**Background**
Gait laboratories and small physiotherapy practices want a soft walking-assist exoskeleton for people who walk unaided but tire, above all on stairs. We will sell it from a catalogue, about 200 suits a year. One suit is worn by many people in a week, over ordinary trousers.

**Goals**
- Lift each thigh with a lasting 17 Nm at the hip, and 30 Nm in short pulls, at up to 230 degrees a second.
- Help from 15 degrees behind upright to 65 degrees forward.
- Run 2.5 hours of level walking on one charge.
- Leave the legs free to walk when the power is off.
- Give the wearer a stop within reach of the hand. ISO 13482 applies.

**Constraints**
- Mass: at most 3.5 kg, all worn parts included.
- Nothing stands more than 110 mm behind the belt, so that the wearer can use a chair. Nothing stands more than 50 mm off the hips at the sides, so that the arms swing.
- The belt closes on waists of 920 to 1,120 mm.
- The first size fits a wearer 1.70 m tall: hip joints 176 mm apart, hip to knee 405 mm, knee to ankle 375 mm, girth about 380 mm at the knee and 310 mm above the ankle.
- The battery holds at most 100 Wh, so that it may travel in an aircraft cabin.
- Use is indoors and outdoors, in light rain.
- Built cost: at most 1,800 dollars a suit, with tooling spread over 600 suits.

The designer's answer:

**What the hip asks for**

The suit only has to lift the thigh; the wearer straightens it himself. I size for 20 degrees back to 75 forward, which leaves margin at both ends.

A cord down the front of the thigh, from the belt to just above the knee, has a lever about the hip that grows from 87 mm with the leg behind to 167 mm with the thigh raised. The mean is 143 mm, so 17 Nm needs 17 / 0.143 = 119 N. The stroke is 0.143 x 95 degrees (1.66 rad) = 237 mm.

**A cord, not a frame**

The obvious alternative is a motor beside each hip with a bar down the thigh. A 0.5 Nm motor would need 17 / 0.5 = 34 to 1, which takes two planetary stages. Even a one-stage drive of this motor is 56 mm deep from bearing nose to circuit board, over the 50 mm allowed. It would also need hinges to follow the leg sideways.

With cords, both drives sit in a pack on the back. Only a cord and a slack cable cross each hip, and the wearer's own joints take the place of hinges.

Driving the knees too would take two more drives. A pair weighs about 850 g by estimate, so the suit would reach 2.9 + 0.85 = 3.75 kg and miss the mass limit. The knees stay undriven.

**From motor to thigh**

Each side has a frameless 60 mm motor, one planetary stage and a spool.

- **Gears:** 18, 36 and 90 teeth of module 0.6 give 6 to 1. A worm would hold the leg when the power fails, so I use spur gears and no brake.
- **Lasting pull:** the cord winds at a radius of 17.5 mm. 0.5 Nm x 6 x 0.95 / 0.0175 m = 163 N.
- **Sheath:** it bends through 162 degrees. At a friction of 0.1 it passes e^-0.28 = 0.75, so 122 N reach the thigh. On the mean lever that is 17.5 Nm.
- **Short pulls:** the driver's cap of 12.5 A gives 0.875 Nm, hence 214 N and 30.6 Nm.
- **Speed:** at 18 V and 7 A the motor turns at (18 - 2.1) / 0.07 = 227 rad/s. The cord then runs at 0.66 m/s.

The highest load at the thigh comes from a stumble, when the leg pulls back against the cap: 0.875 x 6 / (0.95 x 0.0175 x 0.75) = 421 N. The load cell is rated at 500 N and the cord at 3 kN. The snap hook between them has no rating in the model, so its maker must give one. The sheave turns the cord by up to about 96 degrees, so it sees 2 x 421 x sin 48 = 626 N, against its 800 N. In a stumble that pull would hold back the very leg that should catch the wearer, so the controller must cut the motor's current as soon as the load cell shows the leg pulling against it, a function that isn't in the model yet. The cell can tell, since the current that lifts with 214 N holds back with up to 421 N. Only the drag and inertia of drive and sheath then hold the cord. How fast it comes free is to be tested.

At the spool, the motor's own peak of 1.5 Nm could pull 489 N.

**Keeping the cord in order**

On a plain drum, slack turns could cross and jam. The spool has a helical groove with a 2.2 mm lead, and a guard leaves 1.3 mm over the groove's lands. The cord is 1.8 mm thick, so it can't climb out. The stroke takes 237 / 110 = 2.15 turns.

The spool is a cup over the front output bearing, which keeps the pull close to it. The two bearings lie 9 mm apart. The cord leaves at most 13.7 mm from the rear one, so the front one carries 489 x 13.7 / 9 = 744 N. A 6803 bears about 1.5 kN standing.

At the belt, a block with a ball-bearing sheave swings about the cord's line and follows the thigh. A 12 mm bead stops the cord 3 degrees past the sized range, before the groove is full.

**A pack that clears the chair**

The drives lie flat against the back, side by side, and their circuit boards reach 66.6 mm from the belt. With the battery behind them, the stack would be 66.6 + 37.5 for the battery, plus 2 for the deck, 4 for the pad and 2.2 for the door: 112 mm. That is over the limit. I sink the battery into a well between the drives, and the pack ends at 95 mm.

Six 18650 cells hold 21.6 V x 3.5 Ah = 76 Wh. Level walking takes about 28 W by estimate: 18 at the motor shafts, 5 in the windings and 5 for boards and blower. Five cells would last 63 / 28 = 2.25 hours, too short. Twelve would hold 151 Wh, too much to fly.

A 2.28 mm aluminium chassis carries both drives and spreads their heat into a small blower's air. At the lasting pull each winding gives off 7² x 0.3 = 15 W, so the motors' temperature must still be worked out. All air slots face the ground, and the covers close on foam gaskets.

**Holding on to soft legs**

The thigh band is a cone that narrows toward the knee, so an upward pull tightens it. A printed anchor takes the cord through the load cell and houses the leg's sensor board.

The knee cup is sewn to the thigh band and tacked to the calf band on the knee's axis, where the distance between them keeps its length as the knee bends. A strip along the shin to an ankle cuff is there to keep the wrap from riding up; its grip over trousers under short pulls is to be tested.

**Making 200 a year**

- **Large shells:** PC-ABS V0, injection moulded with draft. The battery door has barbed hooks that would need slides in a tool, so it is printed in PA12.
- **Belt and thigh fittings:** printed PA12. They have crossing bores and curved seats, which would need slides in a tool for each.
- **Drive housings and spools:** 6061 aluminium, turned and then milled. The carrier is 7075.
- **Gears:** 42CrMo4. The sun and planets are hobbed, hardened and ground; the ring is broached.
- **Cloth and foam:** cut flat. The knee cup alone is formed on a tool, the same for both legs.

Left and right drives are the same unit. Of the parts on them, only the spool and its guard are mirrored.

**Wires and the stop**

One lead to each leg carries 5 V and a CAN bus, through an M12 plug. The stop button sits on the pack's left flank. One contact opens the switch in the motors' supply, and a second disables both gate drivers.

The sheath is a lined steel coil. Its liner is flared at the spool and flanged at the belt, so that the cord can't drag it either way.

**Assembly and service**

Each drive is closed by three tie screws, then screwed to the chassis. The spool goes on, the cord is wound, and the guard slides over it. The chassis enters the shell from the belt's side, then the back plate, cover and battery follow. Four screws through the belt hold the pack. The lumbar pad covers them and peels off for washing.

The battery comes out after two screws and four snap hooks.

**Check against the brief**

- **17 and 30 Nm:** missed wherever the lever is under about 140 mm. With the leg 20 degrees back, its 87 mm gives 10.6 and 18.6; the mean lever gives 17.5 and 30.6. A longer lever there would push the sheave further out from the belly, so the motor must grow, to 0.5 x 17 / 10.6 = 0.80 Nm lasting and 0.875 x 30 / 18.6 = 1.41 Nm in short pulls, under a cap that falls as the lever grows; the sheath's friction is to be measured first. Load cell, sheave and the fittings on belt and thigh must be sized for a stumble against that cap, 421 x 1.41 / 0.875 = 678 N, at some cost in mass and depth.
- **230 degrees a second:** met at 21.6 V, with 279 on the longest lever. Missed on an empty battery at 18 V, with 227 at 7 A and less in short pulls. The stronger motor must be wound to reach 230 rad/s at 18 V under a short pull, which takes 30 x 4.01 / (0.95 x 0.75) = 169 W at the shaft, or 9.4 A before losses. So the battery must give more than its 10 A at no loss of capacity, and the driver more than 1.41 x 230 / 18 = 18 A.
- **Range:** met, 20 degrees back to 75 forward.
- **2.5 hours:** 76 / 28 = 2.7 by estimate; to be tested.
- **Battery:** met, 76 Wh.
- **Mass:** 2.9 kg by estimate with the 0.5 Nm motors, which leaves 0.6 kg for stronger ones and their fittings; to be weighed.
- **Behind the belt:** 95 mm with the 0.5 Nm motor. A stack 0.80 / 0.5 times as long as today's 11 mm adds about 7 mm, hence 102 by estimate; to be checked once the motor is chosen. **At the hips:** met, about 35 mm, at the sheath.
- **Waist:** met, 890 to 1,160 mm.
- **The 1.70 m wearer:** the wraps are cut to the given sizes; fit to be tested.
- **Free legs without power:** nothing locks, but the drag of motor and sheath is to be tested.
- **Stop and ISO 13482:** the stop sits about 140 mm behind the left hip joint and 68 mm above it. Wearers must try it with either hand; if any can't reach it, it moves to the belt's front. The assessment is to be done.
- **Many wearers a week:** only the lumbar pad comes off for washing. The hip pads are glued and the leg wraps carry electronics, so they need removable covers or a proven way to disinfect them.
- **Light rain:** to be tested. The slots make it splash-proof at most.
- **Cost:** not costed; parts, labour and tooling must be added up against the 1,800 dollars before release. Two drives in place of four, one drive for both sides, printed fittings and flat-cut cloth serve it.

Two weak spots remain. The sheath wastes a quarter of the pull. The cord meets the groove at up to 3.9 degrees by estimate, where 4 is the usual limit, so wear needs a test.

The model below still has the 0.5 Nm motor and the driver, battery and fittings sized for it. These must be put right, and the freeing of the cord in a stumble tested, before it is released.

design.py (build123d, millimetres) builds the pieces and their assembly, and ends with product, the parts list, where each made piece names the folder of its shop programs. Its other words: bodies: what moves as one, the first standing still; joins: how the copies of a body hold; joints: a tree, each at 0 in the pose drawn; couples: gears, screws, belts and cables; cables: drawn only; order: each copy with the way it comes from, and how far; show: about six seconds of the product at work; stands: false if it is held, hung or bolted down; slings: cloth or cord fast to two bodies; bends: pressed aside as the other moves; yearly: how many are made in a year; spec: the ratings, loads, sizes and flows of such a product; drives: what moves each axis; balances: it walks, flies, swims or balances; tolerances: datums, sizes and fits that matter, by piece. Part 1 of 4:

FILE: design.py
"""Soft walking-assist exosuit: a lumbar pack winds one tendon for each leg, which lifts the thigh by its knee wrap."""
import functools
import math

from build123d import *


RIGHT, LEFT = 1, -1
SIDES = (RIGHT, LEFT)
M3_CLEAR, M4_CLEAR, CHAMFER = 3.4, 4.5, 0.3

# The wearer, whose joints are the suit's pivots. x is to his right, y forward.
HIP_X, HIP_Z, THIGH, SHANK = 88, 853, 405, 375
HIP_POSE, KNEE_POSE, KNEE_OUT, TOE_OUT = {RIGHT: 51, LEFT: -7}, {RIGHT: 61, LEFT: 8}, 5, 8
HIP_RANGE, KNEE_RANGE, ANKLE_RANGE = (-20, 75), (0, 95), (-15, 15)
HIP_BALL, KNEE_BALL, ANKLE_BALL, JOINT_GAP = 76, 61, 38, 0.5
KNEE_R, THIGH_TAPER, ANKLE_R = 61, 6, 49  # under the bands; the taper in degrees
ANKLE_Y = KNEE_R - ANKLE_R  # the shin is straight in front, so the ankle lies forward of the calf's axis

# Belt: it closes on waists of 890 to 1160; shorter and longer belts take the same fittings
WAIST_HALF, WAIST_BACK, WAIST_FRONT, BACK_R, FRONT_R = 172, -132, 122, 125, 100  # over the cloth
BELT_T, BELT_TOP, HEM_BACK, HEM_SIDE = 4, 993, 865, 888
HEM_FRONT, BELT_GAP, BUCKLE_Z = 925, 160, 960  # cut away over the thighs, open for the buckle
PAD_W, PAD_H, PAD_T, PAD_Z, PAD_CORNER = 136, 136, 10, 936, 8
STIFFENER_W, STIFFENER_H, STIFFENER_T = 170, 116, 1.5
WEBBING_W, WEBBING_T, STRAP_TURN, STRAP_TAIL, KEEPER = 50, 1.5, 50, (42, 32, 34), (52, 70, 1)  # the tail lies in three folds; the keeper's ends and thickness
LOCK_BAR, TURN_BAR, BUCKLE_T = (34, 4.6, 3), (27, 6.6, 4), 10  # the ladder lock's bars: x, height off the belt, thickness
BELT_SPIGOT_D, BELT_HOLE = 8.4, 9
HIP_PLATE, HIP_PLATE_TURN, HIP_PAD, HIP_PAD_T = (128, 60), 45, (128, 64), 5
BELT_ANCHOR_TURN, BELT_ANCHOR_SIZE, ANCHOR_NOTCH = 32, (62, 56), (22, 16)
BELT_ANCHOR_SCREWS = [(turn, z) for turn in (-12, 12) for z in (-18, 18)]  # degrees round the belt, height
ANCHOR_T, SLEEVE_NUT_HOLE, CLOTH_SQUEEZE = 3, 4.2, 1
SWIVEL_OFF, SWIVEL_ENDS, SWIVEL_HALF, SWIVEL_PLAY, SWIVEL_BORE_L = 17, (-17.5, 20), 6.5, 0.3, 4.5  # it swings about the tendon as it leaves the sheath
LUG_L, LUG_R, LUG_FOOT, PIVOT_PIN, PIVOT_SEAT = (9, 13.5), 7, 12, (5, 14), 8
PIN_SCREW_BEHIND, PIN_SCREW_BOSS = 1.3, (5, 0.5)  # a screw crosses the bore behind the pivot pin; its boss: across, and proud of the lug
SHEAVE_R, SHEAVE_D, SHEAVE_W, SHEAVE_HUB, SHEAVE_PLAY = 11, 26, 7, (9, 7.8), 0.6  # the radius is the tendon's middle
AXLE, AXLE_HOLE = (5, 14), 5.2  # a sleeve nut, in the sheave and in the load cell's eye

# Leg wraps: heights from the knee, angles from the front toward the outer side
CLOTH_T, TAB_T, SEAM_GAP = 3, 1.5, 2
BAND_GAP, BAND_H, SEAM_AT, CALF_SEAM_AT = 31, 78, 78, 115
THIGH_LOBE = (-105, [(-42, 104), (-36, 120), (-18, 133), (0, 135), (20, 127), (42, 104)])
THIGH_PEAK = (SEAM_AT - 58, [(-58, 104), (-48, 124), (-30, 142), (0, 148), (28, 145), (46, 142), (57.5, 141)])
THIGH_FLANK = (SEAM_AT + 40, [(-39.5, 141), (-24, 141), (-8, 140), (8, 136), (24, 124), (40, 104)])
CALF_LOBE = (-92, [(-62, -104), (-58, -128), (-40, -146), (-10, -160), (25, -164), (50, -146), (62, -104)])
CUFF_TOP, CUFF_H = -250, 95
TAB_W, TAB_L, TAB_SEWN = 50, 100, 25
CUFF_SEAM_AT, THIGH_TAB_H, CALF_TAB_Z = 110, 92, -81
PANEL_LEAN, PANEL_REACH, PANEL_BACK, EAR_W = 30, (-36, 71), -6, 20  # the knee panel is trimmed square to this lean
STRIP_TOP, STRIP_L = -62, 240
LINER_T, LINER_H, THIGH_LINER, THIGH_LINER_H = 2, 60, (76, 74), 91
POD_H, POD_BASE, POD_SIZE, POD_FLOOR, POD_TOP, POD_WALL = 84, (66, -29, 44), (42, 46), 3, 14, 2  # the base: width, lower and upper edge
CLEVIS_AT, CLEVIS_R, CLEVIS_GAP = (31, 10.5), 5, 5  # up from the pod's middle, out from the band
POD_SCREWS = [(turn, h) for turn in (-20, 20) for h in (POD_H - 19, POD_H + 33)]
LID_SCREWS, LID_T, LID_SEAL_T, LID_GAP, LID_PIP = [(-16.5, -18.5), (16.5, -18.5), (-16.5, 18.5), (16.5, 18.5)], 2, 1.5, 1, 4.4
LEG_BOARD, LEG_BOARD_Y, LEG_BOARD_Z, LEG_BOARD_T = (30, 27), -1, 7, 1.0
LEG_BOARD_HOLES = [(-11.5, 10), (11.5, -10)]
GROMMET_Z, GROMMET_HOLE, CELL_WIRE_D, LOAD_CELL, STUD_L = 9, 7.5, 2, (12, 16), 7
EYE_Z, EYE_R, EYE_WIRE, SNAP_HOOK = 14, 5, 3.2, (4, 18, 40)  # the hook's wire, width and length
BEAD_D, BEAD_BORE, BEAD_CUP, BEAD_FROM = 12, 2, 6, 95  # this far from the hook, it stops the tendon 3 degrees past the hip's range

# Pack: its own x is the wearer's, y is up, z points away from his back. Ovals are (z, half width, half height, fullness, rise).
PACK_Z, WALL, RIM_Z = 927, 2.5, 60
RIM = (126, 68, 2.4)
SHELL = [(-45, 151, 76, 2.4, 5), (-19, 145.5, 72.5, 2.4, 2), (7, 139, 70, 2.4, 0.5), (33, 132.5, 69, 2.4, 0), (RIM_Z, *RIM, 0)]
WING_TIP = [(-44, 32), (-10, 72)]  # side outline of the wings: z, half height
WING_CORNER, PLATE_END, DRAFT = 14, -43, 0.75
LEDGE_Z, LEDGE_W, LEDGE_T, GASKET_T, GASKET_SQUEEZE, SHELL_PLAY = 55, 4.5, 1.8, 3, 1.1, 0.4
COVER = [(RIM_Z, *RIM), (65, 124, 66.5, 2.4), (70.5, 119.5, 63, 2.45), (75.5, 112, 58, 2.5), (79, 105, 53, 2.6)]
COVER_ROOM = [(RIM_Z, 121.6, 63.6, 2.4), (64.5, 120.7, 63.1, 2.4), (69, 117.7, 61, 2.45), (73.5, 110.8, 56.6, 2.5), (77, 104, 51.7, 2.6)]
LIP_T = 1.4
DECK_Z, DECK_T, DOOR_GAP, DOOR_WALL = 75, 2, 1.5, 2.2
DOOR = [(DECK_Z, 101.5, 49.5, 2.6), (86, 100.5, 49, 2.6), (97, 97, 46, 2.6)]
CROWN_Z, CROWN_FLAT, CROWN_SAG, CROWN_END = 95, 52, 7, (114, 79.5)
DOOR_TAB = [(96, -14), (112, -2), (112, 2), (96, 14)]
HOOKS, HOOK_W, HOOK_T, HOOK_BARB = [(x, y) for x in (-24, 24) for y in (-43, 43)], 10, 1.8, 0.8
HOOK_SLOT, HOOK_TIP = 3.8, (1.5, 6)  # the tip finds its slot from 1.5 aside
DOOR_SCREWS, DOOR_SCREW_Z, DOOR_LIFT, DOOR_SEAL_LAP = [(106.5, 0), (-106.5, 0)], 78, 2, 0.5
PLATE_GAP, PLATE_SEAL_T = 1.4, 2
BATTERY, BATTERY_EDGE, BATTERY_Z, WELL_PLAY, WELL_WALL, BATTERY_PAD_T = (56, 70, 37.5), 1, 47, 0.6, 2, 4
WELL_CORNER, WELL_ROUND = 2, WELL_WALL / 2  # inside radii: in plan, and where its walls meet floor and deck
LEAD_NOTCH, LEAD_NOTCH_Z, CONNECTOR_AT, CONNECTOR = (26, 12), 54, (56, -2), (10.2, 10.5, 5.2)  # each half of an XT30; the battery's has the shrouded contacts
SOCKET_AT, SOCKET_DROOP = (99, -52, 38), 5  # the plugs point this much further down than the wall
JACK_AT = (0, -69, 38)
POWER_AT, STOP_AT = (0, 69, 38), (-139, -6, 8)
PANEL_T, SEAT_DEPTH = 3, 0.6
SHEATH_D, SHEATH_EXIT, SHEATH_WAY = 6, (127, 35, 10.5), (0.97, 0.22, -0.12)
SLEEVE_D, SLEEVE_L, SLEEVE_IN = 8.5, 14, 10
LEAD_D, TENDON_D = 5, 1.8
# Air comes in under each motor and is blown out under the chassis; all slots face the ground
VENT_W, VENT_PITCH, VENT_IN = 3.2, 5, -59
VENTS = [(s * x, 34, 50) for s in SIDES for x in range(36, 62, VENT_PITCH)] + [(x, 10, 19) for x in range(-32, -11, VENT_PITCH)]  # x, and z from and to
BLOWER, BLOWER_AT, BLOWER_HOLES = (30, 10), (-22, -50), [(-12, 12), (12, 12)]

# Chassis and boards
CHASSIS_Z, CHASSIS_T = 22, 2.28
CHASSIS_FRONT = CHASSIS_Z - CHASSIS_T
CHASSIS_CORNERS, CHASSIS_WINDOW = [(114, 16), (72, 58)], (34, 62)
four = lambda x, y: [(x, y), (-x, y), (-x, -y), (x, -y)]
SHELL_SCREWS, BELT_SCREWS, COVER_SCREWS, BOARD_SCREWS = four(66, 50), four(44, 50), four(41, 37), four(22, 42)
PLATE_SCREWS = [(0, 52), (0, -52), (108, 2), (-108, 2)]
POST_D, POST_BORE, POST_FLOOR = 9.6, 6.4, 3
MAIN_BOARD, MAIN_BOARD_Y, BOARD_T, BOARD_STANDOFF = (54, 101), -2.5, 1.6, 8
MAIN_PLUGS = {"battery": (0, -45), "power right": (12, -45), "power left": (-12, -45), "bus right": (22, 27), "bus left": (-22, 27),
              "lead right": (22, 12), "lead left": (-22, 12), "stop": (-22, -14), "button": (-22, -2), "charge": (22, -16), "blower": (22, -2)}
XT30_PLUGS, XT30_PITCH, XT30_HOLE = ("battery", "power right", "power left"), 5, 1.8  # they stand clear of the battery's well
DRIVER_PLUGS = {"bus": (0, 25.5), "plus": (-25, -5.5), "minus": (-25, -0.5), "phase 1": (-13, -22.5), "phase 2": (0, -24), "phase 3": (13, -22.5)}
WIRE_HOLE, THERMISTOR_PADS = 1.6, (24.8, 10.6)
LEG_PLUGS = {"lead": (-3, -9.8), "cell": (11.2, 8.6)}

# Drive, along z from the chassis' rear face
DRIVE_X, DRIVE_Y = 66, 4
CASE_D, EAR_D, EAR_R, EAR_BLEND, EAR_ANGLES = 64, 7, 34, 4, range(30, 360, 60)
MODULE, SUN_TEETH, PLANET_TEETH, RING_TEETH, BACKLASH = 0.6, 18, 36, 90, 0.05
GEAR_RATIO = 1 + RING_TEETH / SUN_TEETH
PLANET_R, PLANET_ANGLES = MODULE * (SUN_TEETH + PLANET_TEETH) / 2, (0, 120, 240)
OUTPUT_BEARING, ROTOR_BEARING, PLANET_BEARING = (17, 26, 5), (8, 16, 5), (5, 11, 5)  # 6803, 688, 685
HOUSING_PRESS, JOURNAL_PRESS = 0.01, 0.006  # ISO fits: M6 in a planet, M7 in the gear case, k6 on the carrier; the bearings in these seats have C3 clearance
REAR_SEAT_PLAY = 0.01  # H7: the rear output bearing is pressed on the carrier first, and slides into the case with it
NOSE_D, NOSE_Z, RIB_D, FLANGE_T, GEAR_ROOM_D = 29.5, -11, 23.5, 3, 57
OUTPUT_BEARING_Z = (NOSE_Z, FLANGE_T - OUTPUT_BEARING[2])
REGISTER_D, REGISTER_PLAY, REGISTER_L, RING_PRESS, RING_Z, RING_W, TOOTH_LEAD = 60, 0.04, 2.5, 0.08, 6.5, 7, 0.6  # the registers are turned to H7/g6
SPLIT_Z, WEB_FRONT, WEB_Z, CASE_END, CAP_FLOOR, CAP_END, CAP_RIM = 10.5, 14.5, 17, 36.5, 37, 39, 43
CARRIER_D, CARRIER_Z, CARRIER_T, CARRIER_COLLAR, CARRIER_NOSE = 42, 3.5, 4, 19.5, -12.6
PIN_PRESS, PIN_COLLAR, PLANET_Z, PLANET_W, PLANET_LIP_D = 0.024, 6.6, 8, 5.5, 9.5
SUN_Z, SUN_W, SUN_NECK_D, HUB_PRESS = 7.9, 6, 9.2, 0.03
STATOR_BORE, STACK_Z, STACK_L, END_TURNS, ROTOR_D, ROTOR_BORE, BOND = 38, 21, 11, 3, 37.2, 30, 0.04
ROTOR_BEARING_Z = (STACK_Z - ROTOR_BEARING[2], STACK_Z + STACK_L)
BOSS_D, LIP_D, WAVE_T, ROTOR_SEAT_PLAY, CAP_ROOM_D, CAP_RIM_D = 20, 13.5, 0.8, 0.01, 56, 61
MAGNET, MAGNET_DEPTH, SHAFT_END = (6, 3), 0.5, 38  # magnetised across; it stands proud, since steel round it would short its field
DRIVER_D, DRIVER_LUG_D, LEAD_HOLE_R, LEAD_HOLE_D, PHASE_ANGLE, THERMISTOR_ANGLE = 60, 9, 23, 6, 270, 30
DRIVER_ANGLES, CAP_SCREW_ANGLES = EAR_ANGLES[::2], EAR_ANGLES[1::2]
TIE_ANGLES, MOUNT_ANGLES, TIE_HEAD_ROOM = DRIVER_ANGLES, CAP_SCREW_ANGLES, 6.5  # three screws close the drive, and three hold it to the chassis
SPOOL_D, SPOOL_Z, SPOOL_W = 35, -18, 13  # across the tendon's middle, and across the groove's lands
GROOVE_LEAD, GROOVE_ROOT, GROOVE_ANGLE = 2.2, 1.3, 40  # the root's width, and the angle between the flanks
SPOOL_RECESS, SPOOL_SCREW_R, SPOOL_SCREW_ANGLES, KNOT_HOLE, KNOT_Z = (26, 3.4), 5.3, (45, 135, 225, 315), 1.9, -16.1
SPOOL_DOWEL, DOWEL_R, DOWEL_ANGLES, DOWEL_IN, DOWEL_PRESS, DOWEL_PLAY = (3, 8), 5.6, (0, 180), 6.2, 0.02, 0.03
TENDON_Z = -10  # the sheath's mouth faces the turns that come and go; more than one stays on
TURNS_ON = {RIGHT: 3, LEFT: 1.5}
GUARD_PLAY, GUARD_WALL, GUARD_FOOT_T, GUARD_SCREW_R, GUARD_ANGLES = 0.4, 4.3, 4.5, 26.2, (0, 120, 240)  # the play is over the wound tendon
GUARD_TURN, GUARD_LUG_D, GUARD_BLEND, TENDON_WAY = 12, 7, 3.5, 5  # the turn aims the tendon at the sheath's way out
WINDOW, WINDOW_Z, WINDOW_BLEND = (30, 6), -16.5, 1  # along and across the tendon; its floor
GUARD_TAP_ANGLES = range(0, 360, 60)
FERRULE_D, FERRULE_L, FERRULE_END, FERRULE_BORE, FERRULE_X, SOCKET_DEPTH = 7.5, 14, 4.5, 7.6, 34, 12
BELL_R, BELL_L = 12, 3  # the ferrule's bell mouth
TENDON_RATIO = 8.2  # spool degrees for one of the hip: the lever grows from 87 to 167 mm, and this is its mean of 143 on a radius of 17.5
SWIVEL_RATIO = 0.7  # the swivel's mean degrees for one of the hip, as it follows the tendon


def polar(r, degrees):
    return (r * math.cos(math.radians(degrees)), r * math.sin(math.radians(degrees)))


def thigh_r(h):
    """The leg's radius under the thigh band, h above the knee."""
    return KNEE_R + h * math.tan(math.radians(THIGH_TAPER))


PACK = Pos(0, WAIST_BACK, PACK_Z) * Rot(90, 0, 0)
DRIVE = {s: PACK * Pos(s * DRIVE_X, DRIVE_Y, CHASSIS_Z) for s in SIDES}
HIP_AT = {s: Pos(s * HIP_X, 0, HIP_Z) * Rot(0, 0, -s * KNEE_OUT) for s in SIDES}
THIGH_AT = {s: HIP_AT[s] * Rot(HIP_POSE[s], 0, 0) * Pos(0, 0, -THIGH) for s in SIDES}
SHANK_AT = {s: THIGH_AT[s] * Rot(-KNEE_POSE[s], 0, 0) for s in SIDES}
KNEE_AT = {s: THIGH_AT[s] * Rot(-PANEL_LEAN, 0, 0) for s in SIDES}
ANKLE_AT = {s: Pos((SHANK_AT[s] * Pos(0, ANKLE_Y, -SHANK)).position) for s in SIDES}
SOLE = ANKLE_AT[LEFT].position.Z
FRONT_CORNER = (WAIST_HALF - FRONT_R, WAIST_FRONT - FRONT_R)
BACK_CORNER = (WAIST_HALF - BACK_R, WAIST_BACK + BACK_R)
OUTWARD = Rot(0, 0, 180) * Rot(90, 0, 0)  # z out of the cloth's front, y up


def on_thigh(turn, h):
    """A place on the outside of the thigh band, z out of it."""
    return Rot(0, 0, -turn) * Pos(0, thigh_r(h), h) * Rot(-THIGH_TAPER, 0, 0) * Pos(0, CLOTH_T, 0) * OUTWARD


def on_belt(side, turn=0, z=0):
    """A place on the outside of the belt, from the middle of its anchor, z out of it."""
    return Pos(side * FRONT_CORNER[0], FRONT_CORNER[1], BUCKLE_Z + z) * Rot(0, 0, -side * BELT_ANCHOR_TURN - turn) * Pos(0, FRONT_R, 0) * OUTWARD


def sided(side, point):
    return (side * point[0], *point[1:])


def seen_from(place, other):
    return (place.inverse() * other).position


POD_SEAT = on_thigh(0, POD_H)
POD = {s: THIGH_AT[s] * POD_SEAT for s in SIDES}
SLEEVE = {s: Location(Plane(sided(s, SHEATH_EXIT), z_dir=sided(s, SHEATH_WAY))) * Pos(0, 0, -SLEEVE_IN) for s in SIDES}
SPOOL_AT = {s: DRIVE[s] * Rot(0, 0, s * 360 * TURNS_ON[s]) for s in SIDES}
GUARD_SOCKET = {s: Rot(0, 0, s * GUARD_TURN) * Pos(s * FERRULE_X, SPOOL_D / 2, TENDON_Z) * Rot(0, s * 90, 0) for s in SIDES}
ANCHOR = {s: on_belt(s) * Pos(0, 0, WEBBING_T) * Rot(0, 0, 90 - 90 * s) for s in SIDES}  # x runs with the tendon
ANCHOR_SOCKET = Pos(SWIVEL_ENDS[0] + SWIVEL_BORE_L, 0, SWIVEL_OFF) * Rot(0, -90, 0)
PIVOT = {s: on_belt(s) * Pos(0, 0, WEBBING_T + SWIVEL_OFF) for s in SIDES}
CLEVIS = {s: POD[s] * Pos(0, *CLEVIS_AT) for s in SIDES}
# The sheave's block and the load cell each swing into the tendon's line
SHEAVE = {s: PIVOT[s] * Rot(-math.degrees(math.atan2(to.Z, -to.Y)), 0, 0) * Pos(0, -SHEAVE_R, 0) for s in SIDES for to in [seen_from(PIVOT[s], CLEVIS[s])]}
SWIVEL = {s: SHEAVE[s] * Pos(0, SHEAVE_R, 0) * Rot(0, 90 - 90 * s, 0) for s in SIDES}
LINK = {s: CLEVIS[s] * Rot(-math.degrees(math.atan2(to.Y, to.Z)), 0, 0) for s in SIDES for to in [seen_from(CLEVIS[s], SHEAVE[s] * Pos(s * SHEAVE_R, 0, 0))]}


# ---------------------------------------------------------------- sketches and bodies that several pieces share

def oval(z, a, b, n, y=0.0, inset=0.0):
    """A full oval at height z: n = 2 is an ellipse, more is squarer."""
    points = []
    for k in range(32):
        c, s = polar(1, 90 + k * 360 / 32)
        r = (abs(c) ** n + abs(s) ** n) ** (-1 / n)
        points.append(Vector((a - inset) * r * c, y + (b - inset) * r * s, z))
    return Face(Wire([Edge.make_spline(points, periodic=True, parameters=list(range(33)))]))


def ovals(rows, inset=0.0):
    return Solid.make_loft([oval(*row, inset=inset).outer_wire() for row in rows])


def half_section(points):
    """The face to revolve about z, from (radius, z) corners."""
    return Face(Wire.make_polygon([(r, 0, z) for r, z in points]))


def turned(points):
    return Solid.revolve(half_section(points), 360, Axis.Z)


def rod(d, z0, z1, at=Location()):
    return Solid.make_cylinder(d / 2, z1 - z0, Plane(at * Pos(0, 0, z0)))


def block(x0, x1, y0, y1, z0, z1):
    return Solid.make_box(x1 - x0, y1 - y0, z1 - z0, Plane((x0, y0, z0)))


@functools.cache
def waist(grow=0.0, z0=780, z1=1080):
    """The upright body round which the belt lies; grow 0 is the belt's outside."""
    with BuildPart(mode=Mode.PRIVATE) as part:
        with BuildSketch(Plane.XY.offset(z0)) as plan:
            with Locations((0, (WAIST_BACK + WAIST_FRONT) / 2)):
                Rectangle(2 * (WAIST_HALF + grow), WAIST_FRONT - WAIST_BACK + 2 * grow)
            fillet(plan.vertices().group_by(Axis.Y)[0], BACK_R + grow)
            fillet(plan.vertices().group_by(Axis.Y)[-1], FRONT_R + grow)
        extrude(amount=z1 - z0)
    return part.part.solid()


def waist_in_pack(grow=0.0):
    return waist(grow).moved(PACK.inverse())


def fan(turn, edge, base, lean=0, reach=(25, 150)):
    """A wedge from the z axis outward, bounded by a curved edge of (degrees, height) and the height base: it cuts rolled cloth square to its face."""
    wires = []
    for d in reach:
        drop = lambda a, h: h - (d / math.cos(math.radians(a)) - thigh_r(h)) * math.tan(math.radians(lean))
        points = [Vector(d * math.tan(math.radians(a)), d, drop(a, h)) for a, h in edge]
        a, b = points[0], points[-1]
        corners = [b, Vector(b.X, d, base), Vector(a.X, d, base), a]
        wires.append(Wire([Edge.make_spline(points, parameters=list(range(len(points)))), *map(Edge.make_line, corners, corners[1:])]))
    return Solid.make_loft(wires, ruled=True).rotate(Axis.Z, -turn)


def thigh_sleeve(h0, h1, out0=0.0, out1=CLOTH_T):
    """A conical sleeve round the thigh, from out0 to out1 off the leg."""
    dr, dz = polar(1, -THIGH_TAPER)
    return turned([(thigh_r(h) + out * dr, h + out * dz) for h, out in ((h0, out0), (h0, out1), (h1, out1), (h1, out0))])


def sleeve(r, t, z0, z1):
    return turned([(r, z0), (r + t, z0), (r + t, z1), (r, z1)])


def slit(turn):
    return block(-SEAM_GAP / 2, SEAM_GAP / 2, 0, 120, -400, 200).rotate(Axis.Z, -turn)


def patch(r, width, height, corner):
    """A rounded patch that is rolled to the radius r about z, its middle on +y."""
    wires = []
    for d in (r / 2, 2 * r):
        half, round_ = width / 2 / r, corner / r
        spot = lambda a, z: Vector(d * math.tan(a), d, z)
        edges, last = [], None
        for sx, sz, start in ((1, 1, 0), (-1, 1, 90), (-1, -1, 180), (1, -1, 270)):
            arc = [spot(sx * (half - round_) + polar(round_, a)[0], sz * (height / 2 - corner) + polar(corner, a)[1]) for a in range(start, start + 91, 15)]
            edges += [Edge.make_line(last, arc[0])] if edges else []
            edges.append(Edge.make_spline(arc, parameters=list(range(7))))
            last = arc[-1]
        wires.append(Wire([*edges, Edge.make_line(last, edges[0] @ 0)]))
    return Solid.make_loft(wires, ruled=True)


def rolled_patch(r, t, width, height, corner):
    with BuildPart() as part:
        add(sleeve(r, t, -height, height))
        add(patch(r + t / 2, width, height, corner), mode=Mode.INTERSECT)
    return part.part


def gear(teeth, tip=1.0, root=1.25, backlash=BACKLASH):
    """An involute outline of 20 degrees pressure angle, with a tooth on +x."""
    pitch, angle = MODULE * teeth / 2, math.radians(20)
    base, outer, inner = pitch * math.cos(angle), pitch + tip * MODULE, pitch - root * MODULE
    involute = lambda r: math.tan(math.acos(base / r)) - math.acos(base / r)
    half = lambda r: math.degrees((math.pi * MODULE / 2 - backlash) / (2 * pitch) + involute(pitch) - involute(max(r, base)))
    low, edges = max(base, inner), []
    for k in range(teeth):
        at = lambda r, way, tooth=k: Vector(polar(r, tooth * 360 / teeth + way * half(r)))
        flank = (low, (low + outer) / 2, outer)
        edges += [Edge.make_line(at(inner, -1), at(low, -1))] if low > inner else []
        edges += [Edge.make_three_point_arc(*(at(r, -1) for r in flank)), Edge.make_three_point_arc(at(outer, -1), at(outer, 0), at(outer, 1)),
                  Edge.make_three_point_arc(*(at(r, 1) for r in flank[::-1]))]
        edges += [Edge.make_line(at(low, 1), at(inner, 1))] if low > inner else []
        edges.append(Edge.make_three_point_arc(at(inner, 1), at(inner, 0, k + 0.5), at(inner, -1, k + 1)))
    return Face(Wire(edges))


@functools.cache
def eared(d=CASE_D, ear=EAR_D, angles=EAR_ANGLES):
    """The drive's outline: a disc with ears for its screws."""
    with BuildSketch(mode=Mode.PRIVATE) as outline:
        Circle(d / 2)
        with Locations([polar(EAR_R, a) for a in angles]):
            Circle(ear / 2)
        fillet([v for v in outline.vertices() if abs(math.hypot(v.X, v.Y) - d / 2) < 1e-3 and abs(v.Y) > 1e-3], EAR_BLEND)
    return outline.sketch.face()


def mirrored(shape):
    with BuildPart() as part:
        add(shape.mirror(Plane.YZ))
    return part.part


# ---------------------------------------------------------------- the pack's shells

@functools.cache
def shell_body(inset=0.0):
    return ovals(SHELL, inset)


def on_shell(point, droop=0):
    """The spot face nearest to a point of the shell: z out of the wall, y toward the rim."""
    skin = max(shell_body().faces(), key=lambda face: face.area)
    at = skin.closest_points(Vertex(*point))[0]
    out = skin.normal_at(at).rotate(Axis.Z, -droop)
    return Location(Plane(at - out * (SEAT_DEPTH + abs(droop) / 8), x_dir=Vector(0, 0, 1).cross(out), z_dir=out))


SOCKET = {s: on_shell(sided(s, SOCKET_AT), s * SOCKET_DROOP) for s in SIDES}
JACK, POWER, STOP = map(on_shell, (JACK_AT, POWER_AT, STOP_AT))
PANEL_PARTS = [(SOCKET[RIGHT], 12.3, 16), (SOCKET[LEFT], 12.3, 16), (JACK, 8.3, 11), (POWER, 12.3, 15), (STOP, 16.5, 20)]  # place, hole, spot face
INSERT_D, INSERT_L, BOSS_WALL, RIB_T, LEDGE_UNDER = 4, 6, 1.8, 1.4, LEDGE_Z - LEDGE_T


def drafted(d, z0, z1, at=Location()):
    """A moulded post or bore, d across at z0, that widens toward z1."""
    wide = d / 2 + abs(z1 - z0) * math.tan(math.radians(DRAFT))
    return turned([(0, z0), (d / 2, z0), (wide, z1), (0, z1)]).moved(at)


def drafted_block(width, length, z0, z1, corner=0, at=Location(), draft=DRAFT):
    """A rib or pocket of that size at z0, that widens toward z1."""
    wires = []
    for z in (z0, z1):
        more = abs(z - z0) * math.tan(math.radians(draft))
        face = Face.make_rect(width + 2 * more, length + 2 * more, Plane.XY.offset(z))
        wires.append((face.fillet_2d(corner + more, face.vertices()) if corner else face).outer_wire())
    return Solid.make_loft(wires, ruled=True).moved(at)


def drafted_oval(row, z0, z1, inset):
    """An oval with that inset at z0, that widens toward z1."""
    return Solid.make_loft([oval(z, *row, inset=inset - abs(z - z0) * math.tan(math.radians(2 * DRAFT))).outer_wire() for z in (z0, z1)], ruled=True)


def shell_room():
    return shell_body(WALL) & block(-200, 200, -99, 99, -60, LEDGE_UNDER)


def shell_mouth():
    """The opening inside the gasket's ledge, and the recess for the cover's lip"""
    return drafted_oval(RIM, LEDGE_UNDER, LEDGE_Z + 1, WALL + LEDGE_W) + drafted_oval(RIM, LEDGE_Z, RIM_Z + 1, WALL)


@functools.cache
def shell_fittings():
    """Bosses for the chassis, ribbed to the wall, and flats for the panel nuts"""
    within, fittings = shell_body(WALL / 2), []
    for x, y in SHELL_SCREWS:
        rib = drafted_block(RIB_T, 20, CHASSIS_Z + 2, LEDGE_Z - 1, at=Pos(x, y + math.copysign(12.5, y)), draft=0.6)
        fittings.append(drafted(INSERT_D + 2 * BOSS_WALL, CHASSIS_Z, LEDGE_Z, Pos(x, y)) + (rib & within))
    for at, hole, seat in PANEL_PARTS:
        half = seat / 2 + 1.5
        flat = Face(Wire.make_polygon([(-half, -half, -PANEL_T), (half, -half, -PANEL_T), (half + 2, 60, -PANEL_T), (-half - 2, 60, -PANEL_T)]))
        fittings.append(Solid.extrude(flat, (0, 0, 6)).moved(at) & block(-200, 200, -99, 99, -60, LEDGE_Z - 1) & within)
    return fittings


def insert_holes():
    return [rod(INSERT_D, CHASSIS_Z, CHASSIS_Z + INSERT_L + 1.5, Pos(x, y)) for x, y in SHELL_SCREWS]


def boss_corings():
    return [drafted(INSERT_D + 0.2, CHASSIS_Z + INSERT_L + 3, LEDGE_Z, Pos(x, y)) for x, y in SHELL_SCREWS]


def past_the_wings():
    """What lies beyond the wings' rounded tips."""
    (z0, y0), (z1, y1), rise = *WING_TIP, SHELL[0][4]
    with BuildPart(mode=Mode.PRIVATE) as part:
        with BuildSketch(Plane.ZY) as side:
            Polygon((z1, rise + y1), (z0, rise + y0), (z0, rise - y0), (z1, rise - y1), (z1, -150), (-150, -150), (-150, 150), (z1, 150), align=None)
            fillet(side.vertices().group_by(Axis.X)[1], WING_CORNER)
        extrude(amount=250, both=True)
    return part.part.solid()


def sheath_holes(length=40):
    return [rod(SLEEVE_D, -4, length, SLEEVE[s]) for s in SIDES]


def vents():
    with BuildPart(mode=Mode.PRIVATE) as part:
        with BuildSketch(Plane.XZ.offset(-VENT_IN)):
            for x, z0, z1 in VENTS:
                with Locations((x, (z0 + z1) / 2)):
                    SlotOverall(z1 - z0, VENT_W, rotation=90)
        extrude(amount=20)
    return part.solids()


@functools.cache
def make_pack_shell():
    with BuildPart() as part:
        add(shell_body())
        add([shell_room(), shell_mouth()], mode=Mode.SUBTRACT)
        add(shell_fittings())
        add([*insert_holes(), *boss_corings(), *sheath_holes(), *vents()], mode=Mode.SUBTRACT)
        for at, hole, seat in PANEL_PARTS:
            add([rod(seat, 0, 6, at), rod(hole, -PANEL_T - 1, 1, at)], mode=Mode.SUBTRACT)
        # The wings: hollowed for the waist, and rounded at their tips
        add([waist_in_pack(), past_the_wings()], mode=Mode.SUBTRACT)
    return part.part


def plate_layer():
    """All up to the plate's inner face, which follows the waist and ends in a flange at each wing's tip."""
    return (waist_in_pack(WALL) + block(-200, 200, -99, 99, PLATE_END - 1, PLATE_END + WALL)) & block(-200, 200, -99, 99, PLATE_END - 1, 10)


def belt_spigots():
    """They pass through the cloth, so that the belt's screws clamp solid"""
    return [drafted(BELT_SPIGOT_D, -BELT_T, 1, Pos(x, y)) for x, y in BELT_SCREWS]


def back_plate_body():
    """The plate and its posts, as seen from inside the pack"""
    plate = plate_layer() & shell_body(WALL + PLATE_GAP)
    return plate.fuse(*(drafted(d, CHASSIS_FRONT, -25, Pos(x, y)) for places, d in ((BELT_SCREWS, M4_CLEAR + 2 * BOSS_WALL + 0.5), (PLATE_SCREWS, POST_D)) for x, y in places))


def back_plate_bores():
    floor = CHASSIS_FRONT - POST_FLOOR
    return [drafted(M4_CLEAR, CHASSIS_FRONT, -BELT_T - 1, Pos(x, y)) for x, y in BELT_SCREWS] + [drafted(POST_BORE, floor, -26, Pos(x, y)) + rod(M3_CLEAR, floor, CHASSIS_FRONT, Pos(x, y)) for x, y in PLATE_SCREWS]


def past_the_plate():
    return block(-250, 250, -150, 150, -150, PLATE_END)


@functools.cache
def make_back_plate():
    """The shell that lies on the belt"""
    with BuildPart() as part:
        add(back_plate_body())
        add([waist_in_pack(), past_the_plate()], mode=Mode.SUBTRACT)
        add(belt_spigots())
        add(back_plate_bores(), mode=Mode.SUBTRACT)
    return part.part


def make_plate_seal():
    """Sponge strip on the plate's edge, drawn free; the shell squeezes it by 30%"""
    with BuildPart() as part:
        add(plate_layer() & shell_body(WALL + PLATE_GAP - PLATE_SEAL_T))
        add([shell_body(WALL + PLATE_GAP), waist_in_pack(), past_the_plate()], mode=Mode.SUBTRACT)
    return part.part


def door_tabs(grow=0.0, z0=DECK_Z, z1=100, taper=0):
    faces = [Face(Wire.make_polygon([(s * (x + grow), y + math.copysign(grow, y), z0) for x, y in DOOR_TAB[::s]])) for s in SIDES]
    return [Solid.extrude_taper(face, (0, 0, z1 - z0), -taper) if taper else Solid.extrude(face, (0, 0, z1 - z0)) for face in faces]


DECK_UNDER, LIP_Z, WELL = DECK_Z - DECK_T, LEDGE_Z + GASKET_T - GASKET_SQUEEZE, [size + 2 * WELL_PLAY for size in BATTERY[:2]]


def cover_lip():
    """Stands in the shell's rim and squeezes the gasket"""
    return drafted_oval(RIM, LIP_Z, RIM_Z, WALL + SHELL_PLAY + 0.1) - drafted_oval(RIM, RIM_Z, LIP_Z, WALL + SHELL_PLAY + LIP_T)


def with_well(plate, wall):
    """The plate with the battery's well under it: its room (wall 0) or its outside. Floor and mouth are rounded so that the wall stays even"""
    with BuildPart(mode=Mode.PRIVATE) as part:
        add([plate, drafted_block(*(size + 2 * wall for size in WELL), BATTERY_Z - wall, DECK_Z - wall, WELL_CORNER + wall)])
        floor, underside = part.faces().filter_by(Plane.XY).sort_by(Axis.Z)[:2]
        fillet(floor.edges(), WELL_ROUND + wall)
        fillet(underside.inner_wires()[0].edges(), WELL_ROUND + WELL_WALL - wall)
    return part.part.solid()


def cover_deck():
    """The deck under the door, with the battery's well and four posts down to the chassis"""
    deck = drafted_oval(DOOR[0][1:], DECK_UNDER, COVER_ROOM[-1][0] + 1, -DOOR_GAP - DECK_T)
    return with_well(deck, WELL_WALL).fuse(*door_tabs(DOOR_GAP + DECK_T, DECK_UNDER, 78, 2), *(drafted(POST_D, CHASSIS_Z, DECK_UNDER, Pos(x, y)) for x, y in COVER_SCREWS),
                                           *(drafted(INSERT_D + 2 * BOSS_WALL, DECK_Z - INSERT_L - 3, DECK_UNDER, Pos(x, y)) for x, y in DOOR_SCREWS))


def cover_pockets():
    """The door's recess; under the door: the battery's well with a notch for its lead, the inserts' holes, the posts' bores and the hooks' slots."""
    floor = CHASSIS_Z + POST_FLOOR
    recess = drafted_oval(DOOR[0][1:], DECK_Z, 82, -DOOR_GAP).fuse(*door_tabs(DOOR_GAP, DECK_Z, 82, 2))
    return with_well(recess, 0).fuse(drafted_block(*LEAD_NOTCH, LEAD_NOTCH_Z, DECK_Z, at=Pos(0, -WELL[1] / 2), draft=3),
                                     *(rod(INSERT_D, DECK_Z - INSERT_L - 1.2, DECK_Z, Pos(x, y)) for x, y in DOOR_SCREWS),
                                     *(drafted(POST_BORE, floor, DECK_Z, Pos(x, y)) + rod(M3_CLEAR, CHASSIS_Z, floor, Pos(x, y)) for x, y in COVER_SCREWS),
                                     *(drafted_block(HOOK_W + 1, HOOK_SLOT, DECK_UNDER, DECK_Z, at=Pos(x, y - math.copysign(HOOK_SLOT / 2 - 0.1, y))) for x, y in HOOKS))


@functools.cache
def make_rear_cover():
    with BuildPart() as part:
        add(ovals(COVER))
        add(ovals(COVER_ROOM) - cover_deck(), mode=Mode.SUBTRACT)
        add([cover_deck() & block(-60, 60, -45, 45, 0, RIM_Z), cover_lip()])
        add(cover_pockets(), mode=Mode.SUBTRACT)
    return part.part


def crown(sink=0.0):
    """All under the door's face: flat in the middle, sloping to both ends, arched from top to bottom."""
    wires = []
    for x, z in ((-CROWN_END[0], CROWN_END[1]), (-CROWN_FLAT, CROWN_Z), (CROWN_FLAT, CROWN_Z), CROWN_END):
        a, b, half = z - sink - CROWN_SAG, 60, DOOR[0][2] + 2
        corners = [Vector(x, half, a), Vector(x, half, b), Vector(x, -half, b), Vector(x, -half, a)]
        wires.append(Wire([Edge.make_three_point_arc(corners[-1], (x, 0, z - sink), corners[0]), *map(Edge.make_line, corners, corners[1:])]))
    return Solid.make_loft(wires, ruled=True)


PAD_SEAT_Z = BATTERY_Z + BATTERY[2] + BATTERY_PAD_T - 1.3


def door_seal_plan(lap, z=0):
    """The door's wall in plan, wider by lap on each side."""
    return oval(z, *DOOR[0][1:], inset=-lap) - oval(z, *DOOR[0][1:], inset=DOOR_WALL + lap)


@functools.cache
def make_battery_door():
    catch, lead, tip = DECK_UNDER, HOOK_TIP[0], DECK_UNDER - HOOK_TIP[1]
    with BuildPart() as part:
        add([ovals(DOOR), *door_tabs()])
        add(crown(), mode=Mode.INTERSECT)
        add(ovals([(DECK_Z - 1, *DOOR[0][1:]), *DOOR[1:]], DOOR_WALL) & crown(DOOR_WALL), mode=Mode.SUBTRACT)
        # Room for the gasket under the wall, and a sunk screw in each point
        extrude(door_seal_plan(2 * DOOR_SEAL_LAP, DECK_Z), amount=DOOR_LIFT, dir=(0, 0, 1), mode=Mode.SUBTRACT)
        add([rod(M3_CLEAR, DECK_Z, DOOR_SCREW_Z, Pos(x, y)) + rod(6.2, DOOR_SCREW_Z, CROWN_Z, Pos(x, y)) for x, y in DOOR_SCREWS], mode=Mode.SUBTRACT)
        # Ribs that bear on the battery's pad, and four hooks that hold the middle down and let go at 45 degrees
        under = crown(DOOR_WALL / 2)
        for x in (-18, 0, 18):
            add(block(x - 0.8, x + 0.8, -26, 26, PAD_SEAT_Z, 100) & under)
        for x, y in HOOKS:
            way = math.copysign(1, y)
            section = [(0, 100), (0, catch), (0.1, catch), (0.1 + HOOK_BARB, catch - HOOK_BARB), (0.1 + HOOK_BARB, catch - 1.3), (0.1 - lead, tip), (-0.8 - lead, tip), (-HOOK_T, catch - 3), (-HOOK_T, 100)]
            face = Face(Wire.make_polygon([(x - HOOK_W / 2, y + way * dy, z) for dy, z in section]))
            outline = Face(Wire.make_polygon([(x + s * dx, y - 5, z) for s in SIDES for dx, z in [(HOOK_W, 101), (HOOK_W / 2, tip + 2 * lead), (HOOK_W / 2 - lead, tip)][::s]]))
            add(Solid.extrude(face, (HOOK_W, 0, 0)) & Solid.extrude(outline, (0, 10, 0)) & under)
    return part.part


def make_gasket():
    """Drawn as cut; the cover's lip squeezes it by 37%"""
    with BuildPart() as part:
        extrude(oval(0, *RIM, inset=WALL + SHELL_PLAY), amount=GASKET_T, dir=(0, 0, 1))
        extrude(oval(0, *RIM, inset=WALL + LEDGE_W - 0.3), amount=GASKET_T, dir=(0, 0, 1), mode=Mode.SUBTRACT)
    return part.part


def make_door_gasket():
    """Drawn as cut; the door's wall squeezes it by a third"""
    with BuildPart() as part:
        extrude(door_seal_plan(DOOR_SEAL_LAP), amount=GASKET_T, dir=(0, 0, 1))
    return part.part


def make_battery_pad():
    with BuildPart() as part:
        with BuildSketch():
            RectangleRounded(46, 46, 5)
        extrude(amount=BATTERY_PAD_T)
    return part.part


CLINCH_M4, CLINCH_M3 = 5.4, 4.2  # holes for self-clinching nuts and standoffs
CHASSIS_M3 = COVER_SCREWS + PLATE_SCREWS + BOARD_SCREWS
CHASSIS_CLEAR = SHELL_SCREWS + [(s * DRIVE_X + x, DRIVE_Y + y) for s in SIDES for x, y in
                                [polar(EAR_R, a) for a in MOUNT_ANGLES] + [sided(s, polar(GUARD_SCREW_R, a)) for a in GUARD_ANGLES]]
CHASSIS_HEADS = [(s * DRIVE_X + x, DRIVE_Y + y) for s in SIDES for x, y in [polar(EAR_R, a) for a in TIE_ANGLES]]
BLOWER_SCREWS = [(BLOWER_AT[0] + x, BLOWER_AT[1] + y) for x, y in BLOWER_HOLES]  # M2


def make_chassis():
    """Carries both drives, and spreads their heat into the blower's air"""
    with BuildPart() as part:
        with BuildSketch() as plan:
            (x0, y0), (x1, y1) = CHASSIS_CORNERS
            Polygon((x0, -y0), (x0, y0), (x1, y1), (-x1, y1), (-x0, y0), (-x0, -y0), (-x1, -y1), (x1, -y1), align=None)
            fillet(plan.vertices(), 10)
            RectangleRounded(*CHASSIS_WINDOW, 6, mode=Mode.SUBTRACT)
            for places, d in (([(s * DRIVE_X, DRIVE_Y) for s in SIDES], NOSE_D + 0.3), (CHASSIS_CLEAR, M3_CLEAR), (CHASSIS_HEADS, TIE_HEAD_ROOM),
                              (CHASSIS_M3, CLINCH_M3), (BELT_SCREWS, CLINCH_M4), (BLOWER_SCREWS, 2)):
                with Locations(places):
                    Circle(d / 2, mode=Mode.SUBTRACT)
        extrude(amount=CHASSIS_T)
    return part.part



REG, C = REGISTER_D / 2, CHAMFER
SPIGOT = REG - REGISTER_PLAY / 2
SEAT_OUT, SEAT_PLANET, SEAT_ROTOR = (OUTPUT_BEARING[1] - HOUSING_PRESS) / 2, (PLANET_BEARING[1] - HOUSING_PRESS) / 2, (ROTOR_BEARING[1] + ROTOR_SEAT_PLAY) / 2
SEAT_REAR = (OUTPUT_BEARING[1] + REAR_SEAT_PLAY) / 2
PIN_JOURNAL, ROTOR_JOURNAL, OUTPUT_JOURNAL = ((size[0] + JOURNAL_PRESS) / 2 for size in (PLANET_BEARING, ROTOR_BEARING, OUTPUT_BEARING))
BOSS_END = ROTOR_BEARING_Z[1]


def ears(z0, z1):
    return Solid.extrude(eared().moved(Pos(0, 0, z0)), (0, 0, z1 - z0))


def gear_blank(teeth, z0, z1, leads):
    """Bevels the teeth's ends, so that they find their mesh."""
    tip, (front, rear) = MODULE * (teeth + 2) / 2, leads
    return turned([(0, z0), (tip - front, z0), (tip + 1, z0 + front + 1), *([(tip + 1, z1 - rear - 1), (tip - rear, z1)] if rear else [(tip + 1, z1)]), (0, z1)])

def make_gear_case():
    """Holds the output bearings and the ring gear, and the grease between sealed bearings"""
    rib0, rib1 = NOSE_Z + OUTPUT_BEARING[2], OUTPUT_BEARING_Z[1]
    with BuildPart() as part:
        add(ears(0, SPLIT_Z))
        revolve(half_section([(0, NOSE_Z), (NOSE_D / 2 - C, NOSE_Z), (NOSE_D / 2, NOSE_Z + C), (NOSE_D / 2, 0), (0, 0)]), Axis.Z)
        revolve(half_section([(0, NOSE_Z), (SEAT_OUT + C, NOSE_Z), (SEAT_OUT, NOSE_Z + C), (SEAT_OUT, rib0), (RIB_D / 2, rib0), (RIB_D / 2, rib1), (SEAT_REAR, rib1),
                              (SEAT_REAR, FLANGE_T - C), (SEAT_REAR + C, FLANGE_T), (GEAR_ROOM_D / 2, FLANGE_T), (GEAR_ROOM_D / 2, RING_Z), (REG, RING_Z),
                              (REG, SPLIT_Z - C), (REG + C, SPLIT_Z), (0, SPLIT_Z)]), Axis.Z, mode=Mode.SUBTRACT)
        add([rod(M3_CLEAR, 0, SPLIT_Z, Pos(polar(EAR_R, a))) for a in EAR_ANGLES], mode=Mode.SUBTRACT)
        add([rod(3, 0, FLANGE_T, Pos(polar(GUARD_SCREW_R, a))) for a in GUARD_TAP_ANGLES], mode=Mode.SUBTRACT)  # M3, for a right or a left guard
    return part.part


EAR_TAP_FRONT, EAR_TAP_REAR, M3_CORE = 11, 10, 2.5


def make_motor_housing():
    """Holds the stator and the rotor's front bearing. It is centred on the ring gear, and clears the planets by 1"""
    seat = ROTOR_BEARING_Z[0]
    with BuildPart() as part:
        add(ears(SPLIT_Z, CASE_END))
        revolve(half_section([(0, SPLIT_Z), (REG + C, SPLIT_Z), (REG, SPLIT_Z + C), (REG, WEB_FRONT), (LIP_D / 2, WEB_FRONT), (LIP_D / 2, seat), (SEAT_ROTOR, seat), (SEAT_ROTOR, STACK_Z - C), (SEAT_ROTOR + C, STACK_Z),
                              (BOSS_D / 2, STACK_Z), (BOSS_D / 2, WEB_Z), (REG - 0.8, WEB_Z), (REG - 0.8, STACK_Z), (REG, STACK_Z), (REG, CASE_END - C), (REG + C, CASE_END), (0, CASE_END)]), Axis.Z, mode=Mode.SUBTRACT)
        for a in EAR_ANGLES:  # M3 from both ends
            at = Pos(polar(EAR_R, a))
            add([rod(M3_CORE, SPLIT_Z, CASE_END, at), rod(3, SPLIT_Z, SPLIT_Z + EAR_TAP_FRONT, at), rod(3, CASE_END - EAR_TAP_REAR, CASE_END, at)], mode=Mode.SUBTRACT)
    return part.part


def make_motor_cap():
    """Holds the rotor's rear bearing, with room for the leads over the windings; its rim carries the driver board"""
    spigot, floor = CASE_END - REGISTER_L, BOSS_END + ROTOR_BEARING[2] + WAVE_T
    with BuildPart() as part:
        add(ears(CASE_END, CAP_RIM))
        revolve(half_section([(0, CASE_END), (0, BOSS_END), (BOSS_D / 2, BOSS_END), (BOSS_D / 2, spigot), (SPIGOT - C, spigot), (SPIGOT, spigot + C), (SPIGOT, CASE_END)]), Axis.Z)
        revolve(half_section([(0, BOSS_END), (SEAT_ROTOR + C, BOSS_END), (SEAT_ROTOR, BOSS_END + C), (SEAT_ROTOR, floor), (LIP_D / 2, floor), (LIP_D / 2, CAP_END),
                              (CAP_RIM_D / 2, CAP_END), (CAP_RIM_D / 2, CAP_RIM), (0, CAP_RIM)]), Axis.Z, mode=Mode.SUBTRACT)
        add(sleeve(BOSS_D / 2, (CAP_ROOM_D - BOSS_D) / 2, spigot, CAP_FLOOR), mode=Mode.SUBTRACT)
        add([rod(M3_CLEAR, CASE_END, CAP_RIM, Pos(polar(EAR_R, a))) for a in EAR_ANGLES], mode=Mode.SUBTRACT)
        add([rod(LEAD_HOLE_D, CAP_FLOOR, CAP_END, Pos(polar(LEAD_HOLE_R, a))) for a in DRIVER_ANGLES], mode=Mode.SUBTRACT)  # for the phases, the thermistor and air
    return part.part


def make_sun_shaft():
    """The rotor's shaft, with the sun cut on it and a pocket for the encoder's magnet"""
    r, pocket = ROTOR_JOURNAL, MAGNET[0] / 2 + 0.05
    with BuildPart() as part:
        extrude(gear(SUN_TEETH).moved(Pos(0, 0, SUN_Z)), amount=SUN_W, dir=(0, 0, 1))
        add(gear_blank(SUN_TEETH, SUN_Z, SUN_Z + SUN_W, (TOOTH_LEAD, 0)), mode=Mode.INTERSECT)
        revolve(half_section([(0, SUN_Z + SUN_W), (SUN_NECK_D / 2, SUN_Z + SUN_W), (SUN_NECK_D / 2, ROTOR_BEARING_Z[0]), (r, ROTOR_BEARING_Z[0]), (r, SHAFT_END - C), (r - C, SHAFT_END),
                              (pocket, SHAFT_END), (pocket, SHAFT_END - MAGNET_DEPTH), (0, SHAFT_END - MAGNET_DEPTH)]), Axis.Z)
    return part.part


HUB_NOSE_D, HUB_NOSE_L, HUB_HOLES = 10.4, 0.8, (6, 10, range(0, 360, 60))  # holes: across, radius, angles


def make_rotor_hub():
    """Pressed on the shaft between the bearings; the magnet ring is bonded on it"""
    z0, z1, bore, rim = STACK_Z, STACK_Z + STACK_L, (ROTOR_BEARING[0] - HUB_PRESS) / 2, (ROTOR_BORE - BOND) / 2
    with BuildPart() as part:
        revolve(half_section([(bore + C, z0), (HUB_NOSE_D / 2, z0), (HUB_NOSE_D / 2, z0 + HUB_NOSE_L), (rim - C, z0 + HUB_NOSE_L), (rim, z0 + HUB_NOSE_L + C), (rim, z1 - HUB_NOSE_L - C), (rim - C, z1 - HUB_NOSE_L),
                              (HUB_NOSE_D / 2, z1 - HUB_NOSE_L), (HUB_NOSE_D / 2, z1), (bore + C, z1), (bore, z1 - C), (bore, z0 + C)]), Axis.Z)
        add([rod(HUB_HOLES[0], z0, z1, Pos(polar(HUB_HOLES[1], a))) for a in HUB_HOLES[2]], mode=Mode.SUBTRACT)
    return part.part


def make_planet():
    seat, width = SEAT_PLANET, PLANET_BEARING[2]
    with BuildPart() as part:
        extrude(gear(PLANET_TEETH), amount=PLANET_W, dir=(0, 0, 1))
        add(gear_blank(PLANET_TEETH, 0, PLANET_W, (TOOTH_LEAD, TOOTH_LEAD)), mode=Mode.INTERSECT)
        revolve(half_section([(0, 0), (seat + C, 0), (seat, C), (seat, width), (PLANET_LIP_D / 2, width), (PLANET_LIP_D / 2, PLANET_W), (0, PLANET_W)]), Axis.Z, mode=Mode.SUBTRACT)
    return part.part


def make_planet_pin():
    r, foot, top, end = PIN_JOURNAL, (PLANET_BEARING[0] + PIN_PRESS) / 2, CARRIER_Z + CARRIER_T, PLANET_Z + PLANET_BEARING[2]
    with BuildPart() as part:
        revolve(half_section([(0, CARRIER_Z), (foot - C, CARRIER_Z), (foot, CARRIER_Z + C), (foot, top), (PIN_COLLAR / 2, top), (PIN_COLLAR / 2, PLANET_Z), (r, PLANET_Z), (r, end - C), (r - C, end), (0, end)]), Axis.Z)
    return part.part


def ring_bore():
    return gear(RING_TEETH, tip=1.25, root=1.0, backlash=-BACKLASH).rotate(Axis.Z, 180 / RING_TEETH)


RING_SEAT, RING_KNURL, RING_TIPS = SPLIT_Z - RING_Z, 2, MODULE * (RING_TEETH - 2) / 2


def make_ring_gear():
    """Pressed into the case, where a straight knurl holds the torque when the case is warm; its smooth rear end centres the motor"""
    r, bore = (REGISTER_D + RING_PRESS) / 2, RING_TIPS - 0.1
    with BuildPart() as part:
        revolve(half_section([(bore, 0), (r - C, 0), (r, C), (r, RING_SEAT - C), (SPIGOT, RING_SEAT), (SPIGOT, RING_W - C), (SPIGOT - C, RING_W), (bore + TOOTH_LEAD, RING_W), (bore, RING_W - TOOTH_LEAD)]), Axis.Z)
        extrude(ring_bore(), amount=RING_W, dir=(0, 0, 1), mode=Mode.SUBTRACT)
    return part.part


CARRIER_TAP, CARRIER_DRILL, DOWEL_DRILL = 7.5, 10, (2.8, 8)


def make_carrier():
    """The output shaft, with the planets' pins in its flange"""
    r, top = OUTPUT_JOURNAL, CARRIER_Z + CARRIER_T
    with BuildPart() as part:
        revolve(half_section([(0, CARRIER_NOSE), (r - C, CARRIER_NOSE), (r, CARRIER_NOSE + C), (r, FLANGE_T), (CARRIER_COLLAR / 2, FLANGE_T), (CARRIER_COLLAR / 2, CARRIER_Z),
                              (CARRIER_D / 2, CARRIER_Z), (CARRIER_D / 2, top), (0, top)]), Axis.Z)
        add([rod(PLANET_BEARING[0], CARRIER_Z, top, Pos(polar(PLANET_R, a))) for a in PLANET_ANGLES], mode=Mode.SUBTRACT)
        add([turned([(0, top), (PLANET_BEARING[0] / 2 + 0.2, top), (0, top - PLANET_BEARING[0] / 2 - 0.2)]).moved(Pos(polar(PLANET_R, a))) for a in PLANET_ANGLES], mode=Mode.SUBTRACT)
        for a in SPOOL_SCREW_ANGLES:  # M3
            at = Pos(polar(SPOOL_SCREW_R, a))
            add([rod(3, CARRIER_NOSE, CARRIER_NOSE + CARRIER_TAP, at), rod(M3_CORE, CARRIER_NOSE, CARRIER_NOSE + CARRIER_DRILL, at)], mode=Mode.SUBTRACT)
        for a in DOWEL_ANGLES:
            at = Pos(*polar(DOWEL_R, a), CARRIER_NOSE)
            add([rod(SPOOL_DOWEL[0] - DOWEL_PRESS, 0, DOWEL_IN, at), rod(DOWEL_DRILL[0], 0, DOWEL_DRILL[1], at)], mode=Mode.SUBTRACT)
    return part.part


SPOOL_CORE, SPOOL_PILOT, KNOT_ANGLE = (SPOOL_D - TENDON_D) / 2, OUTPUT_BEARING[0] + 0.04, 90 + GUARD_TURN
SPOOL_CUP_D, SPOOL_CUP_Z = NOSE_D + 0.8, NOSE_Z - 0.5
SPOOL_LAND_D, SPOOL_LAND_Z = CARRIER_COLLAR, NOSE_Z - 0.15  # the land shuts the front bearing's inner ring in on the carrier
SPOOL_BEVEL, KNOT_WAY = 1, Pos(0, 0, KNOT_Z) * Rot(0, 0, KNOT_ANGLE) * Rot(0, 90, 0)  # the bevel goes under the groove's root, where that runs out


def coil(section, turns):
    """A section in the xz plane, swept along the groove from the knot's hole on: it winds left-handed, as on the right spool."""
    path = Edge.make_helix(GROOVE_LEAD, turns * GROOVE_LEAD, SPOOL_D / 2, lefthand=True)
    return Solid.sweep(section, path, is_frenet=True).moved(Pos(0, 0, KNOT_Z) * Rot(0, 0, KNOT_ANGLE))


def groove_turn():
    """One turn of the groove, with the knot's hole in its middle."""
    out, root = SPOOL_D / 2 + 0.1, GROOVE_ROOT / 2
    mouth = root + (out - SPOOL_CORE) * math.tan(math.radians(GROOVE_ANGLE / 2))
    return coil(half_section([(SPOOL_CORE, -root), (out, -mouth), (out, mouth), (SPOOL_CORE, root)]), 1).moved(Pos(0, 0, -GROOVE_LEAD / 2) * Rot(0, 0, 180))


@functools.cache
def make_spool():
    """The right spool: a cup over the front output bearing, so that the tendon pulls close to it. A helical groove lays the turns side by side.
    The knot lies in the recess; tumbling rounds the lands and the mouth of its hole"""
    rim, z0, z1, bevel, floor, cup = SPOOL_D / 2, SPOOL_Z, SPOOL_Z + SPOOL_W, SPOOL_BEVEL, SPOOL_Z + SPOOL_RECESS[1], SPOOL_CUP_D / 2
    with BuildPart() as part:
        revolve(half_section([(0, floor), (SPOOL_RECESS[0] / 2, floor), (SPOOL_RECESS[0] / 2, z0 + C), (SPOOL_RECESS[0] / 2 + C, z0), (rim - bevel, z0), (rim, z0 + bevel),
                              (rim, z1 - bevel), (rim - bevel, z1), (cup + C, z1), (cup, z1 - C), (cup, SPOOL_CUP_Z),
                              (SPOOL_LAND_D / 2, SPOOL_CUP_Z), (SPOOL_LAND_D / 2, SPOOL_LAND_Z), (SPOOL_PILOT / 2 + C, SPOOL_LAND_Z), (SPOOL_PILOT / 2, SPOOL_LAND_Z - C),
                              (SPOOL_PILOT / 2, CARRIER_NOSE), (0, CARRIER_NOSE)]), Axis.Z)
        for k in range(-1, math.ceil(SPOOL_W / GROOVE_LEAD)):
            add(groove_turn().moved(Pos(0, 0, k * GROOVE_LEAD)), mode=Mode.SUBTRACT)
        add([rod(M3_CLEAR, floor, CARRIER_NOSE, Pos(polar(SPOOL_SCREW_R, a))) for a in SPOOL_SCREW_ANGLES], mode=Mode.SUBTRACT)
        add([rod(SPOOL_DOWEL[0] + DOWEL_PLAY, floor, CARRIER_NOSE, Pos(polar(DOWEL_R, a))) for a in DOWEL_ANGLES], mode=Mode.SUBTRACT)
        add(rod(KNOT_HOLE, SPOOL_RECESS[0] / 2 - 2, rim + 1, KNOT_WAY), mode=Mode.SUBTRACT)
    return part.part


def make_spool_left():
    """It winds the other way, so its groove is of the other hand"""
    return mirrored(make_spool())


GUARD_BORE, GUARD_FOOT_Z = SPOOL_D + TENDON_D + 2 * GUARD_PLAY, -CHASSIS_T - GUARD_FOOT_T
